Our process lines bake, wash and robot-pick 200 mm silicon wafers, and plastic carriers cannot go in the oven.
We want one metal 25-slot wafer carrier that stays with the batch throughout.

1. Volume: 300 a year, in lots of 25. This is a durable, upper-middle-priced tool, but shop hours count.
2. Load: 25 notched wafers, 0.725 mm thick, 53 g each, touched only near the rim.
3. Slots to the SEMI E1 pattern: pitch 6.35 ±0.05 mm, floors 1.5 to 1.9 mm wide and 201 to 203.5 mm apart.
4. It stands on a bench with the wafers upright, or on one end on a flat tool stage with the wafers level within 0.25 mm.
5. On the stage, slot 1 lies 25.4 ±0.25 mm up. Overall length is 203.2 mm. No fastener may touch the stage.
6. The stage's blocks locate a 6 mm round bar crossing the wafers' axis, 103.5 mm from the carrier's open face. Its guides take upright faces 114 mm apart inside and 122 mm outside.
7. A 2.5 mm robot blade, midway between slots, must clear the wafers by 0.8 mm.
8. Two carriers must meet mouth to mouth for batch transfer, aligned within 0.5 mm.
9. With wafers upright, a lifter needs a 90 mm wide opening below, and the wafers must hang 10 mm clear of the bench.
10. Environment: 20 to 550 °C, deionised water, isopropanol, ultrasonic baths, ISO class 3 air. It must drain.
11. Empty mass: 2.5 kg at most. Handles lift it under both long upper edges and need 10 mm of ledge. With the wafers level, a gloved hand lifts it from above. It is handled and picked from only when cool.
12. Room: 260 mm wide, 245 mm high.
13. If slots get bent, we must be able to replace them with hand tools.
14. The maker is a small precision milling and plate-cutting shop. It has no form cutters, and the volume pays for no dedicated tooling.

**Design reasoning**

**What the two postures ask**

1. The full load is 25 × 53 g = 1.33 kg, or 13 N. With an estimated empty mass of 2.1 kg, a hand lifts about 34 N. These loads are small. Slot position, heat and drainage decide the design.

2. Everything made is stainless steel 316L. Aluminium has almost no strength left at 550 °C. The low-carbon grade resists sensitising in repeated bakes. One alloy family throughout, with A4 screws, helps keep the joints tight as everything grows together. There is no glue, grease or plastic.

**Eight slotted bars between two plates**

3. One milled block would start at about 232 × 203 × 216 mm × 0.008 g/mm³ = 81 kg, to leave 2 kg. A welded rack saves that steel, but weld distortion threatens the 0.05 mm pitch and a bent piece cannot be exchanged. So eight combs and four rods are screwed between two 3 mm plate frames.

4. Each side has three combs, 30 mm high with 23 mm gaps, instead of one wall 136 mm high. That saves a third of the slotted height. The wafer's rim stays behind the tooth tips over 2 × √(100² − 91.6²) = 80 mm of height, so it always bridges a gap.

5. The side slots are 10 mm deep in 13 mm bar. Their floors are 203.2 mm apart and have a 0.9 mm root radius. Each tooth ends in a ridge with a 0.3 mm crest, which steers a leaning wafer in. Behind it the top combs' flanks flare at 8°.

6. A pocket 10 mm deep is milled from behind every comb. The slots break into it, so liquid and sound pass through, and short cutters can reach the slots.

**Keeping a wafer level when the carrier lies on its end**

7. The rim reaches 8.4 mm into the slots near the wafer's axis, but only about 6.1 mm at the upper side comb. On 8° flanks those points would differ in height by 2.3 × tan 8° = 0.3 mm, which is too much. The side combs therefore have one land where the slot is a flat shelf from 5.5 mm deep, 0.9 mm from the slot's middle. The lower comb is turned over, so both shelves face the axis and one piece serves four places.

8. Two support combs lie at 45° under the wafers and centre them like a V-block. A plain flat floor would touch the rim over the pocket, where there is no steel, so the wafer would sit on the lands' edges. Each floor leans 7° instead. Contact moves to 100 × sin 7° = 12.2 mm from the comb's middle, inside a land that runs from 10 to 15 mm.

9. Each support comb takes 13 / (2 cos 45°) = 9.2 N. The wafers load the middle 159 mm of its 185 mm span, so the moment is 9.2 / 4 × (185 − 159 / 2) = 243 N·mm. At a slot, two lands 5 mm wide and about 3 mm thick at the thinnest remain, so the stress is about 16 MPa. At 550 °C 316L still has a proof stress of about 100 MPa, so the combs carry the load hot.

**The end that meets the stage**

10. A thick end plate milled back around the bearing faces would waste steel and hours. Two ribs and two rails of drawn 6 × 4 mm bar are screwed to braces on the rear frame instead. Their drawn height sets the datum. A 6 mm crossbar between the rails lies in the same plane, as do the noses of the top flanges.

11. The rails sit 59 mm from the centre, which gives 114 mm inside and 122 mm outside. The flange screw heads lie 1 mm under the bearing plane. The crossbar's screws go in through the rails' sides, and the edges of their heads lie 0.75 mm under it. The heads in the frame's outer face lie 6 mm behind it.

**Lifting, and meeting a second carrier**

12. A C-shaped flange round each top comb gives a ledge 11.4 mm deep. Each top comb has one screw an end, and its cap rests on the frame's upright to stop it turning. With 8.5 N per comb end at the ledge's edge, the moment is 8.5 × 17.9 = 152 N·mm. The cap's inner edge, 6.5 mm from the screw, reacts with 23 N. The screw then sees 32 N, or 17 MPa over 1.87 mm².

13. The H-bar frame, at the cover end, carries a separate bar 12.7 mm wide as a grip. In the frame's own plane it would be only 16 mm from the last wafer, which is tight for gloved fingers. Feet 6 mm high hold it flush with the noses, 6 mm further out, which gives 16 + 6 = 22 mm. Between them it is 3 mm thick. With 34 N at the middle of the 196 mm between its two screws, stress is (34 × 196 / 4) / (12.7 × 3² / 6) = 87 MPa, half of cold 316L's usual 170 MPa proof stress. The screws sit 3 mm below the bar's middle, clear of the combs. If the feet could not turn at all, each would see 17 + 34 × 196 / 8 / 6.5 + 17 × 3 / 3.35 = 160 N, or 86 MPa, where even the softest A4 class has a proof stress of 210 MPa.

14. Two 4 mm pins on one top comb enter two 4.5 mm holes on the opposite comb of a second, upturned carrier. The top faces are the stop. Radial play is 0.25 mm.

**Making 300 a year**

- Frames: laser cut, then drilled and countersunk. The uprights' tops are milled as seats for the caps.
- Combs: milled from bright flat bar. At 2,400 a year, wire erosion at hours apiece is out. Straight flanks, ridges and bevels need no form cutter.
- Top flanges: milled from flat bar, with the seat cut on edge so that its corners are sharp.
- Grip: milled from flat bar, thinned between its feet and tapped.
- Rods and crossbar: drawn rod, faced and tapped.
- Ribs and rails: bright bar, sawn, drilled and tapped.
- Pins: turned and knurled, for reamed seats.
- Bought: 52 M2 and 4 M1.6 screws, each with a 0.5 mm vent so that blind threads rinse and dry. The slim toes take M1.6, because an M2 countersink would leave only 0.15 mm a side.
- Finish: deburred and electropolished.

**Putting it together**

1. Press the pins into their comb. Screw the grip to the H-bar frame from inside.
2. Hold the side combs, support combs and rods in a fixture against the H-bar frame. Lower the top combs onto the uprights and screw all to the frame.
3. Fit ribs, rails and crossbar to the rear frame, then screw that frame on.
4. Slide on the flanges and fit their screws.
5. Square the carrier on gauge discs in slots 1, 13 and 25. Tighten M2 crosswise to 0.1 N·m and M1.6 to 0.05. With a dry friction factor of 0.3, M2 preload is 0.1 / (0.3 × 0.002) = 167 N, or about 90 MPa.
6. Wash, dry and load from above.

**Check against the brief**

1. Volume and price: the processes suit 300 a year; not costed. Shop hours and price for a lot of 25 have to be worked out before release.
2. Rim contact only: met, within 6 mm of the edge. The support combs reach furthest in, when the wafers lie level.
3. Slots: met as drawn, with 6.35 mm pitch, 1.8 mm floors and 203.2 mm between floors. Pitch tolerance is to be gauged.
4. Both postures: met as drawn, also for wafers put back off-centre. Levelness is to be gauged.
5. Stage height and length: 25.4 and 203.2 mm as drawn, tolerance to be gauged. No fastener touches: met, the nearest is 0.75 mm under.
6. Stage interfaces: met, with a 6 mm bar at 103.5 mm and faces at 114 and 122 mm.
7. Blade: met as drawn. The wafer above clears it by 3.175 − 0.54 − 0.36 − 1.25 = 1.0 mm. That leaves 0.2 mm for errors in height, pitch and level together, less than the ±0.25 mm allowed on height alone, so the drawings must hold their sum to 0.2 mm.
8. Transfer: met as drawn, with 0.25 mm of play out of 0.5 mm; machining error, which may take the other 0.25 mm, is to be gauged.
9. Lifter: met, 105 mm wide, wafers 12 mm up.
10. Heat and fluids: material suits. Draining, cleanliness and screw tightness after baking are to be tested.
11. Mass: estimated 2.1 kg, to be weighed. Ledge: met, 11.4 mm. Hand grip: strong enough, and 22 mm from the last wafer, which has to be tried with gloves.
12. Room: met, 232 mm wide and 220 mm high with pins.
13. Replacement: met for every comb and rod. The pins go with their comb.
14. Tooling: no form cutters or dies are needed. Assembly does take a simple fixture and gauge discs, and the brief pays for no dedicated tooling. This stays open: either the buyer agrees to them, or the frames and combs need locating features that replace them.

Trade-offs:

- At 550 °C the slot span grows by 152.4 × 530 × 18×10⁻⁶ = 1.45 mm, so robots must wait for cooling.
- Wafers are held only by weight and slide out if the mouth is tipped down. It is therefore carried mouth up or, with the wafers level, tilted slightly back, as open cassettes are; the handling instructions must say so.
- The carrier must not stand on its cover end, where the grip would make it lean atan(6 / 126) = 2.7°.
- The rim covers the upper shelves by only about 0.6 mm, so a wafer put back further off-centre than that can slip off one of them. It still lies level on the others: the remaining upper shelf is 21 mm to the mouth side of the axis and the lower one opposite at most 6 mm to the other side, so the line between them passes (21 − 6) / 2 = 7.5 mm to the mouth side and the weight stays within the supports.
- The 56 small screws take time to fit and need checking in service.

design.py (build123d, millimetres) builds the pieces and their assembly, and ends with product, the parts list, where each made piece names the folder of its shop programs. Its other words: bodies: what moves as one, the first standing still; joins: how the copies of a body hold; joints: a tree, each at 0 in the pose drawn; stops: copies that meet at the end of a range; order: each copy with the way it comes from, and how far; show: about six seconds of the product at work; comes_out: pulls right out; prop: only held or worked on; carries: the load of its use; yearly: how many are made in a year; spec: the ratings, loads, sizes and flows of such a product.

FILE: design.py
"""Open stainless cassette for 25 wafers of 200 mm: eight combs and four rods between two frames.

On a tool it stands on its +y end, the H-bar end: two rails, two ribs and a round crossbar on the rear frame.
Seen from that end the transfer pins are on the left. The H-bar frame at -y is then on top, as cover, and carries the grip.
"""
from math import cos, radians, sin, tan

from build123d import *


# Wafer: SEMI M1, 200 mm
WAFER_D, WAFER_T, WAFER_EDGE_R, NOTCH = 200, 0.725, 0.3, 1
WAFER_Z = 112

# Slots: wafer slots 200, after SEMI E1
SLOTS, PITCH = 25, 6.35
END_TO_SLOT = 25.4  # from the H-bar end face (rails, ribs and crossbar, at +y) to the middle of slot 1
FLOOR_X = 101.6
SLOT_DEPTH, ROOT_R, FLANK_ANGLE = 10, 0.9, 8
THROAT_DEPTH = 3.5  # the flanks run parallel from the ridge to this depth
CREST, RIDGE_ANGLE = 0.3, 30  # each tooth's tip is a ridge that steers a leaning wafer in
SHELF_DEPTH = 5.5  # beyond it the lands beside the wafers' axis are flat shelves, on which they lie level
BEVEL = 0.7  # at both mouths; inside the pocket the slots' edges are only tumbled
ROOT_DEPTH = SLOT_DEPTH - ROOT_R
THROAT = ROOT_R + (ROOT_DEPTH - THROAT_DEPTH) * tan(radians(FLANK_ANGLE))  # half width
VEE_DEPTH = (PITCH - CREST) / 2 / tan(radians(RIDGE_ANGLE))
SLOT_SPAN = (SLOTS - 1) * PITCH
LENGTH, HEIGHT = SLOT_SPAN + 2 * END_TO_SLOT, 215.5

# Screws, M2 in A4: countersunk (ISO 10642) in the frames, cap heads (ISO 4762) in the flanges.
# All are tightened to a stress of about 90 MPa (M2: 0.1 N m, M1.6: 0.05), which is under their yield at 550 C.
SCREW_D, CLEAR_D = 2, 2.4
VENT_D = 0.5  # through each screw, so that blind threads rinse and dry
SCREW_L, NOSE_SCREW_L, SIDE_SCREW_L = 6, 6, 10
HEAD_D, SINK_D, SOCKET_AF, SOCKET_DEPTH = 4.5, 4.7, 1.3, 0.9
CAP_HEAD_D, CAP_HEAD_H, BORE_D, CAP_SOCKET_AF = 3.8, 2, 4.2, 1.5
CORE_D, CORE_DEPTH, THREAD_DEPTH = 1.6, 6, 4.5  # blind threads
TOE_SCREW_D, TOE_CORE_D, TOE_CLEAR_D = 1.6, 1.25, 1.8  # countersunk M1.6 in the slim toes
TOE_HEAD_D, TOE_SINK_D, TOE_SOCKET_AF, TOE_SOCKET_DEPTH = 3, 3.2, 0.9, 0.6

# Top flange
FLANGE_X, FLANGE_W, FLANGE_T, NOSE, CLIP = 116, 10, 6, 6, 10
SIDE_SCREW_Y, NOSE_SCREW_X, BORE_DEPTH = 85, 4.5, 3
RIM_BREAK, GAP_W = 0.4, 3  # the side counterbores open upward by a gap
FLANGE_PLAY = 0.06  # along the comb's cap

# Combs: x runs from the tips of the teeth to the back
FRAME_T = 3
CAP_L = LENGTH - 2 * NOSE
COMB_L, COMB_W, COMB_T = CAP_L - 2 * FRAME_T, 30, 13
LAND, END_WALL = 3.5, 4
POCKET_DEPTH, POCKET_R, POCKET_FLOOR_R = 10, 2.5, 1
COMB_SCREWS, TOP_COMB_SCREWS = (-5, 5), (-3,)  # tapped right through the thin end walls
TIP_X = FLOOR_X - SLOT_DEPTH
BACK_X = TIP_X + COMB_T
CAP_T = FLANGE_X - FLANGE_W - TIP_X
TOP_Z, COMB_STEP = HEIGHT - COMB_W / 2, 53

# Support combs, on the slopes: the slots' floor in each land is flat and tangent to a wafer's rim
SLOPE, SLOPE_R = 45, 89.5
SUPPORT_LAND, FLOOR_ANGLE, CREST_DEPTH = 5, 7, 1

# Transfer pins, and the holes that take those of a second cassette
PIN_X, PIN_Y, PIN_D, PIN_H, PIN_TIP_R = 102.5, 91.5, 4, 4.5, 0.8
SEAT_D, SEAT_DEPTH, SPIGOT_L = 3, 5, 4
SPIGOT_D = 3.03  # press fit with a straight knurl, which holds when hot; drawn plain
TRANSFER_D, EDGE_BREAK = 4.5, 0.25
TRANSFER_DEPTH = 5
DRAIN_D, DRAIN_Y, DRAIN_DROP, DRAIN_L = 1.5, 91, 7.5, 3  # from each hole and seat out under the flange
PIN_PLACES = [(PIN_X - TIP_X, y, COMB_W / 2) for y in (-PIN_Y, PIN_Y)]

# Frames and rods
BAR_Z, BAR_W, BAR_T = 132.5, 12.7, 3  # the grip at -y, flush with the flanges' noses; its feet stand on the uprights
GRIP_HOLES = [(x, -3) for x in (TIP_X + COMB_T / 2, -TIP_X - COMB_T / 2)]  # below its middle, clear of the combs
TIE_Z0, TIE_Z1 = 20, 33
LEG_X, LEG_W = 59, 5
CORNER_R, LEG_ROOT_R, TOE_R = 3, 5, 2
UPRIGHT_Z = HEIGHT - FLANGE_T
ROD_D, ROD_INSET = 4, 3

# H-bar end, after SEMI E1. A brace runs from each upright of the rear frame inward, then down to the leg.
# Ribs and rails on the braces bear on a tool's stage, in one plane with the crossbar, which locates the cassette.
BRACE_Z, BRACE_W, BRACE_ANGLE, BRACE_R = 191.5, 6, 60, 1
RIB_W = 4
RIB_L, RIB_SCREWS = 60, (27, 53)
RAIL_L, RAIL_SCREWS = 110, (10, 80)
CROSSBAR_D, CROSSBAR_L = NOSE, 2 * LEG_X - RIB_W  # it crosses the wafers' axis


def slope_x(radius, z):
    """Half width at height z of the sloping edge that passes the wafers' axis at this radius."""
    return (radius - (WAFER_Z - z) * sin(radians(SLOPE))) / cos(radians(SLOPE))


def slope_z(radius, x):
    """Height of that edge at half width x."""
    return WAFER_Z - (radius - x * cos(radians(SLOPE))) / sin(radians(SLOPE))


def brace_z(x):
    """Height of a brace's middle at half width x."""
    return BRACE_Z + (x - TIP_X) * tan(radians(BRACE_ANGLE))


def flank(flare_depth):
    """Depth and half width at the corners of a slot that narrows down to this depth."""
    return [(0, THROAT), (THROAT_DEPTH, THROAT), *[(depth, ROOT_R) for depth in sorted({flare_depth, ROOT_DEPTH})]]


def floor_depth(z):
    """Depth of a support comb's slots, z from its middle."""
    return (WAFER_D / 2 - abs(z) * sin(radians(FLOOR_ANGLE))) / cos(radians(FLOOR_ANGLE)) - SLOPE_R


# Where the pieces sit; the lower side combs are turned over, so that each pair's shelves face each other
TURNS = [Rot(Z=0), Rot(Z=180)]
PIN_SIDE, HOLE_SIDE = [turn * Pos(TIP_X, 0, TOP_Z) for turn in TURNS]
COMB_PLACES = [turn * place for turn in TURNS for place in (
    Pos(TIP_X, 0, TOP_Z - COMB_STEP), Pos(TIP_X, 0, TOP_Z - 2 * COMB_STEP) * Rot(X=180))]
SUPPORT_PLACES = [turn * Pos(Z=WAFER_Z) * Rot(Y=SLOPE) * Pos(X=SLOPE_R) for turn in TURNS]
KNEE_X = BACK_X - ROD_INSET
SIDE_ROD_PLACES = [Pos(x, 0, slope_z(SLOPE_R + COMB_T - ROD_INSET, KNEE_X)) for x in (KNEE_X, -KNEE_X)]
FOOT_ROD_PLACES = [Pos(x, 0, LEG_W / 2) for x in (LEG_X, -LEG_X)]
H_BAR = Pos(Y=(LENGTH - NOSE) / 2)
RIB_PLACES = [H_BAR * turn * Pos(TIP_X, 0, BRACE_Z) * Rot(Y=180 - BRACE_ANGLE) for turn in TURNS]
RAIL_PLACES = [H_BAR * turn * Pos(LEG_X, 0, brace_z(LEG_X)) * Rot(Y=90) for turn in TURNS]
SLOT_Y = [LENGTH / 2 - END_TO_SLOT - n * PITCH for n in range(SLOTS)]


def in_frame(places):
    return [(place.position.X, place.position.Z) for place in places]


FRAME_HOLES = in_frame(
    [side * Pos(COMB_T / 2, 0, z) for side in (PIN_SIDE, HOLE_SIDE) for z in TOP_COMB_SCREWS]
    + [place * Pos(COMB_T / 2, 0, z) for place in COMB_PLACES + SUPPORT_PLACES for z in COMB_SCREWS]
    + SIDE_ROD_PLACES)
TOE_HOLES = in_frame(FOOT_ROD_PLACES)
# Mouths of screw holes, with z pointing out
BRACE_MOUTHS = [Pos(*hole, -FRAME_T) * Rot(X=180) for hole in in_frame(
    [place * Pos(X=x) for place in RIB_PLACES for x in RIB_SCREWS]
    + [place * Pos(X=x) for place in RAIL_PLACES for x in RAIL_SCREWS])]
GRIP_MOUTHS = [Pos(x, BAR_Z + z, -FRAME_T) * Rot(X=180) for x, z in GRIP_HOLES]
RAIL_MOUTH = Pos(brace_z(LEG_X) - WAFER_Z, 0, RIB_W / 2)
SIDE_MOUTHS = [Pos(CAP_T + FLANGE_W, end * SIDE_SCREW_Y) * Rot(Y=90) for end in (-1, 1)]
NOSE_MOUTHS = [Pos(NOSE_SCREW_X, end * LENGTH / 2) * Rot(X=-end * 90) for end in (-1, 1)]
ON_CAP = Pos(Z=(COMB_W - FLANGE_T) / 2)
CAP_THREADS = ([ON_CAP * mouth * Pos(Z=-FLANGE_W) for mouth in SIDE_MOUTHS]
               + [ON_CAP * mouth * Pos(Z=-NOSE) for mouth in NOSE_MOUTHS])
DRAIN_INLETS = [Pos(PIN_X - TIP_X, y, COMB_W / 2) for y in (-DRAIN_Y, DRAIN_Y)]
DRAIN_OUTLETS = [Pos(COMB_T, y, COMB_W / 2 - DRAIN_DROP) * Rot(Y=90) for y in (-DRAIN_Y, DRAIN_Y)]


def frame_outline():
    """What both frames share: uprights, slopes, tie and legs."""
    outer_r, leg_in, leg_out = SLOPE_R + COMB_T, LEG_X - LEG_W / 2, LEG_X + LEG_W / 2
    corners = [  # x, z, radius
        (leg_in, TIE_Z0, LEG_ROOT_R), (leg_in, 0, TOE_R), (leg_out, 0, TOE_R),
        (leg_out, slope_z(outer_r, leg_out), CORNER_R), (BACK_X, slope_z(outer_r, BACK_X), CORNER_R),
        (BACK_X, UPRIGHT_Z, 0), (TIP_X, UPRIGHT_Z, 0),
        (TIP_X, slope_z(SLOPE_R, TIP_X), CORNER_R), (slope_x(SLOPE_R, TIE_Z1), TIE_Z1, CORNER_R)]
    corners += [(-x, z, radius) for x, z, radius in reversed(corners)]
    with BuildSketch() as outline:
        Polygon(*[(x, z) for x, z, _ in corners], align=None)
        for x, z, radius in corners:
            if radius:
                fillet(outline.vertices().sort_by_distance((x, z))[0], radius)
    return outline.sketch


def make_h_bar_frame():
    """The cover at -y, which carries the grip and meets no stage. Built flat, with its outer face on top at z = 0."""
    outline = frame_outline()
    with BuildPart() as frame:
        with BuildSketch():
            add(outline)
        extrude(amount=-FRAME_T)
        with Locations(*FRAME_HOLES, *GRIP_MOUTHS):
            CounterSinkHole(CLEAR_D / 2, SINK_D / 2, counter_sink_angle=90)
        with Locations(*TOE_HOLES):
            CounterSinkHole(TOE_CLEAR_D / 2, TOE_SINK_D / 2, counter_sink_angle=90)
    return frame.part


def make_rear_frame():
    """Carries the H-bar's rails, ribs and crossbar. Built flat, with its outer face on top at z = 0."""
    outline = frame_outline()
    with BuildPart() as frame:
        with BuildSketch() as plate:
            with BuildLine():
                Polyline(*[(x, brace_z(x)) for x in (TIP_X + COMB_T / 2, LEG_X)], (LEG_X, TIE_Z1))
                offset(amount=BRACE_W / 2, kind=Kind.INTERSECTION)
            make_face()
            mirror(about=Plane.YZ)
            add(outline)
            crotches = [v for v in plate.vertices() if all(v.distance_to(old) > BRACE_R for old in outline.vertices())]
            fillet(crotches, BRACE_R)
        extrude(amount=-FRAME_T)
        with Locations(*FRAME_HOLES, *BRACE_MOUTHS):
            CounterSinkHole(CLEAR_D / 2, SINK_D / 2, counter_sink_angle=90)
        with Locations(*TOE_HOLES):
            CounterSinkHole(TOE_CLEAR_D / 2, TOE_SINK_D / 2, counter_sink_angle=90)
    return frame.part


def pocketed_bar(lower_land, upper_land, screws):
    """A bar pocketed from behind, so that its slots and threads break through and drain."""
    with BuildPart() as bar:
        Box(COMB_T, COMB_L, COMB_W, align=(Align.MIN, Align.CENTER, Align.CENTER))
        with BuildSketch(Plane.YZ.offset(COMB_T)):
            with Locations((0, (lower_land - upper_land) / 2)):
                RectangleRounded(COMB_L - 2 * END_WALL, COMB_W - lower_land - upper_land, POCKET_R)
        pocket = extrude(amount=-POCKET_DEPTH, mode=Mode.PRIVATE)
        add(pocket.fillet(POCKET_FLOOR_R, pocket.edges().group_by(Axis.X)[0]), mode=Mode.SUBTRACT)
        with Locations(*[Pos(COMB_T / 2, 0, z) * Rot(X=90) for z in screws]):
            Hole(SCREW_D / 2)
    return bar.part


def vees(depth):
    """The vees between the ridges of teeth whose crests lie at this depth."""
    with BuildSketch() as row:
        with GridLocations(0, PITCH, 1, SLOTS):
            Polygon((depth, (CREST - PITCH) / 2), (depth + VEE_DEPTH, 0), (depth, (PITCH - CREST) / 2), align=None)
    return row.sketch


def comb_bar(upper_land, lower_flare, screws):
    """The slots flare from their roots in the upper land, and from the given depth in the lower."""
    bar, ridges = pocketed_bar(LAND, upper_land, screws), vees(0)
    with BuildPart() as comb:
        add(bar)
        for way, flare_depth in ((1, ROOT_DEPTH), (-1, lower_flare)):
            side = flank(flare_depth)
            with BuildSketch():
                with GridLocations(0, PITCH, 1, SLOTS):
                    Polygon(*[(x, -y) for x, y in side], *side[::-1], align=None)
                    with Locations((ROOT_DEPTH, 0)):
                        Circle(ROOT_R)
            extrude(amount=way * COMB_W / 2, mode=Mode.SUBTRACT)
        edges = comb.edges().filter_by(Plane.XY).filter_by_position(Axis.X, BEVEL, SLOT_DEPTH + BEVEL).group_by(Axis.Z)
        chamfer([edge for edge in edges[0] + edges[-1] if abs(edge.center().Y) < SLOT_SPAN / 2 + PITCH], BEVEL)
        extrude(ridges, COMB_W / 2, both=True, mode=Mode.SUBTRACT)
    return comb.part


def make_comb():
    return comb_bar(LAND, SHELF_DEPTH, COMB_SCREWS)


def make_support_comb():
    """A wafer's rim bears on the middle of each land, clear of its edges."""
    bar, ridges = pocketed_bar(SUPPORT_LAND, SUPPORT_LAND, COMB_SCREWS), vees(CREST_DEPTH)
    with BuildPart() as comb:
        add(bar)
        Box(2 * CREST_DEPTH, SLOTS * PITCH + CREST, COMB_W, mode=Mode.SUBTRACT)
        extrude(ridges, COMB_W / 2, both=True, mode=Mode.SUBTRACT)
        with BuildSketch(*[Plane.XZ.offset(y - ROOT_R) for y in SLOT_Y]):
            Polygon((0, -COMB_W), *[(floor_depth(z), z) for z in (-COMB_W, 0, COMB_W)], (0, COMB_W), align=None)
        extrude(amount=2 * ROOT_R, mode=Mode.SUBTRACT)
    return comb.part


def top_comb(hole_d, hole_depth):
    """A comb with a cap, whose ends sit on the uprights and keep it from turning on its screws."""
    bar = comb_bar(FLANGE_T, ROOT_DEPTH, TOP_COMB_SCREWS)
    with BuildPart() as comb:
        add(bar)
        with BuildSketch(Plane.XY.offset(COMB_W / 2)):
            Rectangle(CAP_T, CAP_L, align=(Align.MIN, Align.CENTER))
            Rectangle(COMB_T, COMB_L, align=(Align.MIN, Align.CENTER), mode=Mode.SUBTRACT)
        extrude(amount=-FLANGE_T)
        with Locations(*PIN_PLACES):
            CounterSinkHole(hole_d / 2, hole_d / 2 + EDGE_BREAK, hole_depth, counter_sink_angle=90)
        with Locations(*DRAIN_INLETS):
            Hole(DRAIN_D / 2, DRAIN_DROP)
        with Locations(*DRAIN_OUTLETS):
            Hole(CORE_D / 2, DRAIN_L)
        with Locations(*CAP_THREADS):
            Hole(SCREW_D / 2, THREAD_DEPTH)
            Hole(CORE_D / 2, CORE_DEPTH)
    return comb.part


def make_pin_comb():
    return top_comb(SEAT_D, SEAT_DEPTH)


def make_hole_comb():
    return top_comb(TRANSFER_D, TRANSFER_DEPTH)


def make_top_flange():
    with BuildPart() as flange:
        with BuildSketch() as plan:
            Rectangle(CAP_T + FLANGE_W, LENGTH, align=(Align.MIN, Align.CENTER))
            chamfer(plan.vertices().group_by(Axis.X)[-1], CLIP)
        extrude(amount=FLANGE_T / 2, both=True)
        chamfer(flange.edges().group_by(Axis.Z)[-1].sort_by(Axis.X)[1:], RIM_BREAK)
        Box(2 * CAP_T, CAP_L + FLANGE_PLAY, FLANGE_T, mode=Mode.SUBTRACT)
        with Locations(*SIDE_MOUTHS, *NOSE_MOUTHS):
            CounterBoreHole(CLEAR_D / 2, BORE_D / 2, BORE_DEPTH, FLANGE_W)
        with Locations(*SIDE_MOUTHS):
            Box(FLANGE_T, GAP_W, BORE_DEPTH, align=(Align.MAX, Align.CENTER, Align.MAX), mode=Mode.SUBTRACT)
    return flange.part


def tapped_rod(d, length, thread_d, core_d):
    with BuildPart() as rod:
        Cylinder(d / 2, length)
        chamfer(rod.edges().filter_by(GeomType.CIRCLE), EDGE_BREAK)
        with Locations(*rod.faces().filter_by(Plane.XY)):
            Hole(thread_d / 2, THREAD_DEPTH)
            Hole(core_d / 2, CORE_DEPTH)
    return rod.part


def make_side_rod():
    return tapped_rod(ROD_D, COMB_L, SCREW_D, CORE_D)


def make_foot_rod():
    return tapped_rod(ROD_D, COMB_L, TOE_SCREW_D, TOE_CORE_D)


def make_crossbar():
    return tapped_rod(CROSSBAR_D, CROSSBAR_L, SCREW_D, CORE_D)


def runner(length, screws):
    """As high as the flanges' noses, so that the cassette stands level on its H-bar end."""
    with BuildPart() as bar:
        Box(length, NOSE, RIB_W, align=(Align.MIN, Align.CENTER, Align.CENTER))
        with Locations(*[Pos(X=x) * Rot(X=90) for x in screws]):
            Hole(SCREW_D / 2)
    return bar.part


def make_rib():
    return runner(RIB_L, RIB_SCREWS)


def make_rail():
    bar = runner(RAIL_L, RAIL_SCREWS)
    with BuildPart() as rail:
        add(bar)
        with Locations(RAIL_MOUTH):
            CounterSinkHole(CLEAR_D / 2, SINK_D / 2, counter_sink_angle=90)
    return rail.part


def make_grip():
    """A bar on two feet, which leave room for gloved fingers. Built flat, with its feet at z = 0."""
    with BuildPart() as grip:
        Box(2 * BACK_X, BAR_W, NOSE, align=(Align.CENTER, Align.CENTER, Align.MIN))
        Box(2 * TIP_X, BAR_W, NOSE - BAR_T, align=(Align.CENTER, Align.CENTER, Align.MIN), mode=Mode.SUBTRACT)
        with Locations(*GRIP_HOLES):
            Hole(SCREW_D / 2)
    return grip.part


def make_transfer_pin():
    with BuildPart() as pin:
        Cylinder(PIN_D / 2, PIN_H, align=(Align.CENTER, Align.CENTER, Align.MIN))
        Cylinder(SPIGOT_D / 2, SPIGOT_L, align=(Align.CENTER, Align.CENTER, Align.MAX))
        fillet(pin.edges().sort_by(Axis.Z)[-1], PIN_TIP_R)
        chamfer(pin.edges().sort_by(Axis.Z)[0], EDGE_BREAK)
    return pin.part


def make_screw(d, head_d, socket_af, socket_depth):
    with BuildPart() as screw:
        with BuildSketch(Plane.XZ):
            Polygon((0, 0), (0, -SCREW_L), (d / 2, -SCREW_L), (d / 2, (d - head_d) / 2), (head_d / 2, 0), align=None)
        revolve()
        with BuildSketch():
            RegularPolygon(socket_af / 2, 6, major_radius=False)
        extrude(amount=-socket_depth, mode=Mode.SUBTRACT)
        Hole(VENT_D / 2)
    return screw.part


def make_cap_screw(length):
    with BuildPart() as screw:
        Cylinder(CAP_HEAD_D / 2, CAP_HEAD_H, align=(Align.CENTER, Align.CENTER, Align.MIN))
        Cylinder(SCREW_D / 2, length, align=(Align.CENTER, Align.CENTER, Align.MAX))
        with BuildSketch(Plane.XY.offset(CAP_HEAD_H)):
            RegularPolygon(CAP_SOCKET_AF / 2, 6, major_radius=False)
        extrude(amount=-CAP_HEAD_H / 2, mode=Mode.SUBTRACT)
        Hole(VENT_D / 2)
    return screw.part


def make_wafer():
    with BuildPart() as wafer:
        Cylinder(WAFER_D / 2, WAFER_T)
        fillet(wafer.edges().filter_by(GeomType.CIRCLE), WAFER_EDGE_R)
        with BuildSketch():
            with Locations((0, WAFER_D / 2)):
                RegularPolygon(NOTCH, 4)
        extrude(amount=WAFER_T, both=True, mode=Mode.SUBTRACT)
    return wafer.part


if __name__ == "__main__":
    comb, support, flange, wafer = make_comb(), make_support_comb(), make_top_flange(), make_wafer()
    side_rod, foot_rod, rib, rail, pin = make_side_rod(), make_foot_rod(), make_rib(), make_rail(), make_transfer_pin()
    screw = make_screw(SCREW_D, HEAD_D, SOCKET_AF, SOCKET_DEPTH)
    toe_screw = make_screw(TOE_SCREW_D, TOE_HEAD_D, TOE_SOCKET_AF, TOE_SOCKET_DEPTH)
    nose_screw, side_screw = make_cap_screw(NOSE_SCREW_L), make_cap_screw(SIDE_SCREW_L)
    front = Pos(Y=-CAP_L / 2) * Rot(X=90)
    rear = Rot(Z=180) * front
    caps = [PIN_SIDE * ON_CAP, HOLE_SIDE * ON_CAP]
    seated, bored = Pos(Z=(HEAD_D - SINK_D) / 2), Pos(Z=-BORE_DEPTH)
    assembly = Compound(children=[
        front * make_h_bar_frame(),  # H-bar frame-1
        rear * make_rear_frame(),  # Rear frame-1
        PIN_SIDE * make_pin_comb(),  # Pin comb-1
        HOLE_SIDE * make_hole_comb(),  # Hole comb-1
        *[place * comb for place in COMB_PLACES],  # Comb
        *[place * support for place in SUPPORT_PLACES],  # Support comb
        *[cap * flange for cap in caps],  # Top flange
        *[place * Rot(X=90) * side_rod for place in SIDE_ROD_PLACES],  # Side rod
        *[place * Rot(X=90) * foot_rod for place in FOOT_ROD_PLACES],  # Foot rod
        *[place * rib for place in RIB_PLACES],  # Rib
        *[place * rail for place in RAIL_PLACES],  # Rail
        H_BAR * Pos(Z=WAFER_Z) * Rot(Y=90) * make_crossbar(),  # Crossbar-1
        front * Pos(Y=BAR_Z) * make_grip(),  # Grip-1
        *[PIN_SIDE * Pos(*place) * pin for place in PIN_PLACES],  # Transfer pin
        *[end * Pos(*hole) * seated * screw for end in (front, rear) for hole in FRAME_HOLES],  # Screw
        *[rear * mouth * seated * screw for mouth in BRACE_MOUTHS],  # Screw
        *[place * RAIL_MOUTH * seated * screw for place in RAIL_PLACES],  # Screw
        *[front * mouth * seated * screw for mouth in GRIP_MOUTHS],  # Screw
        *[end * Pos(*hole) * seated * toe_screw for end in (front, rear) for hole in TOE_HOLES],  # Toe screw
        *[cap * mouth * bored * nose_screw for cap in caps for mouth in NOSE_MOUTHS],  # Nose screw
        *[cap * mouth * bored * side_screw for cap in caps for mouth in SIDE_MOUTHS],  # Side screw
        *[Pos(0, y, WAFER_Z) * Rot(X=90) * wafer for y in SLOT_Y],  # Wafer
    ])


def copies(piece, count, first=1):
    return [f"{piece}-{n}" for n in range(first, first + count)]


MATERIAL = "stainless steel 316L"
STAINLESS = {"material": MATERIAL, "finish": "stainless steel"}
A4 = {"material": "stainless steel 316", "finish": "stainless steel"}
MADE = ["H-bar frame", "Rear frame", "Pin comb", "Hole comb", "Comb", "Support comb", "Top flange", "Side rod",
        "Foot rod", "Rib", "Rail", "Crossbar", "Grip", "Transfer pin"]
SUPPORTS = copies("Support comb", 2)
PER_FRAME = len(FRAME_HOLES)
CROSSBAR_SCREW = 2 * PER_FRAME + len(BRACE_MOUTHS) + 1
PICKED, LIFT = (1, 13, 25), 210

product = {
    "name": "Stainless 25-slot cassette for 200 mm wafers",
    "yearly": 300,
    "pieces": {
        **{name: {"folder": name.lower().replace(" ", "_").replace("-", "_"), **STAINLESS} for name in MADE},
        "Screw": {"bought": f"ISO10642 M2x{SCREW_L} vented", **A4},
        "Toe screw": {"bought": f"countersunk socket screw M{TOE_SCREW_D}x{SCREW_L} vented", **A4,
                      "threads": [{"male": True, "d": TOE_SCREW_D, "pitch": 0.35,
                                   "from": [0, 0, (TOE_SCREW_D - TOE_HEAD_D) / 2], "to": [0, 0, -SCREW_L]}]},
        "Nose screw": {"bought": f"ISO4762 M2x{NOSE_SCREW_L} vented", **A4},
        "Side screw": {"bought": f"ISO4762 M2x{SIDE_SCREW_L} vented", **A4},
        "Wafer": {"bought": "silicon wafer 200 mm", "material": "silicon", "finish": "#1b2a40 plastic",
                  "grams": 53, "prop": True},
    },
    "bodies": {"cassette": [], **{f"wafer {n}": [f"Wafer-{n}"] for n in PICKED}},
    "joins": [[pin, "Pin comb-1", "press"] for pin in copies("Transfer pin", 2)]
    + [[f"Wafer-{n}", comb, "rests"] for n in range(1, SLOTS + 1) if n not in PICKED for comb in SUPPORTS],
    "joints": [{"name": f"pick {n}", "type": "slide", "on": "cassette", "moves": f"wafer {n}",
                "at": [0, SLOT_Y[n - 1], WAFER_Z], "axis": [0, 0, 1], "range": [0, LIFT],
                "comes_out": True} for n in PICKED],
    "stops": [{"joint": f"pick {n}", "at": 0, "between": [f"Wafer-{n}", SUPPORTS[0]]} for n in PICKED],
    # A fixture holds combs and rods until the countersunk screws centre them
    "order": [
        {"put": ["H-bar frame-1"]},
        {"put": ["Grip-1"], "from": [0, -1, 0], "travel": 15},
        {"put": copies("Screw", len(GRIP_MOUTHS), CROSSBAR_SCREW + 2), "from": [0, 1, 0], "travel": 15},
        {"put": copies("Comb", 4) + SUPPORTS, "from": [0, 1, 0], "travel": 20},
        {"put": copies("Side rod", 2) + copies("Foot rod", 2), "from": [0, 1, 0], "travel": 20},
        {"group": "pinned comb", "steps": [
            {"put": ["Pin comb-1"]},
            {"put": copies("Transfer pin", 2), "from": [0, 0, 1], "travel": 15}]},
        {"put": ["@pinned comb"], "from": [0, 0, 1], "travel": 40},
        {"put": ["Hole comb-1"], "from": [0, 0, 1], "travel": 40},
        {"put": copies("Screw", PER_FRAME) + copies("Toe screw", 2), "from": [0, -1, 0], "travel": 15},
        {"group": "rear end", "steps": [
            {"put": ["Rear frame-1"]},
            {"put": copies("Rib", 2) + copies("Rail", 2), "from": [0, 1, 0], "travel": 15},
            {"put": ["Crossbar-1"], "from": [0, 1, 0], "travel": 15},
            {"put": copies("Screw", 1, CROSSBAR_SCREW), "from": [1, 0, 0], "travel": 15},
            {"put": copies("Screw", 1, CROSSBAR_SCREW + 1), "from": [-1, 0, 0], "travel": 15},
            {"put": copies("Screw", len(BRACE_MOUTHS), 2 * PER_FRAME + 1), "from": [0, -1, 0], "travel": 15}]},
        {"put": ["@rear end"], "from": [0, 1, 0], "travel": 30},
        {"put": copies("Screw", PER_FRAME, PER_FRAME + 1) + copies("Toe screw", 2, 3), "from": [0, 1, 0], "travel": 15},
        {"put": ["Top flange-1"], "from": [1, 0, 0], "travel": 30},
        {"put": ["Top flange-2"], "from": [-1, 0, 0], "travel": 30},
        {"put": ["Nose screw-1", "Nose screw-4"], "from": [0, -1, 0], "travel": 15},
        {"put": ["Nose screw-2", "Nose screw-3"], "from": [0, 1, 0], "travel": 15},
        {"put": copies("Side screw", 2), "from": [1, 0, 0], "travel": 20},
        {"put": copies("Side screw", 2, 3), "from": [-1, 0, 0], "travel": 20},
        {"put": copies("Wafer", SLOTS), "from": [0, 0, 1], "travel": LIFT},
    ],
    "show": [{"move": {f"pick {n}": height}, "seconds": 1} for n in PICKED for height in (LIFT, 0)],
    "carries": [{"on": SUPPORTS, "newtons": 13}],  # 25 wafers
    "spec": {"size": [2 * FLANGE_X, LENGTH, HEIGHT + PIN_H], "grams": 2100,  # empty
             "wafer": WAFER_D, "range_c": [20, 550], "bake_c": 550, "meets": ["deionised water", "isopropanol"],
             "mates": [[comb, "wafer slots 200"] for comb in ("Pin comb-1", "Comb-1", "Comb-2")]
             + [["Crossbar-1", "H-bar end face", [0, LENGTH / 2, WAFER_Z], [0, 1, 0]]]},
}
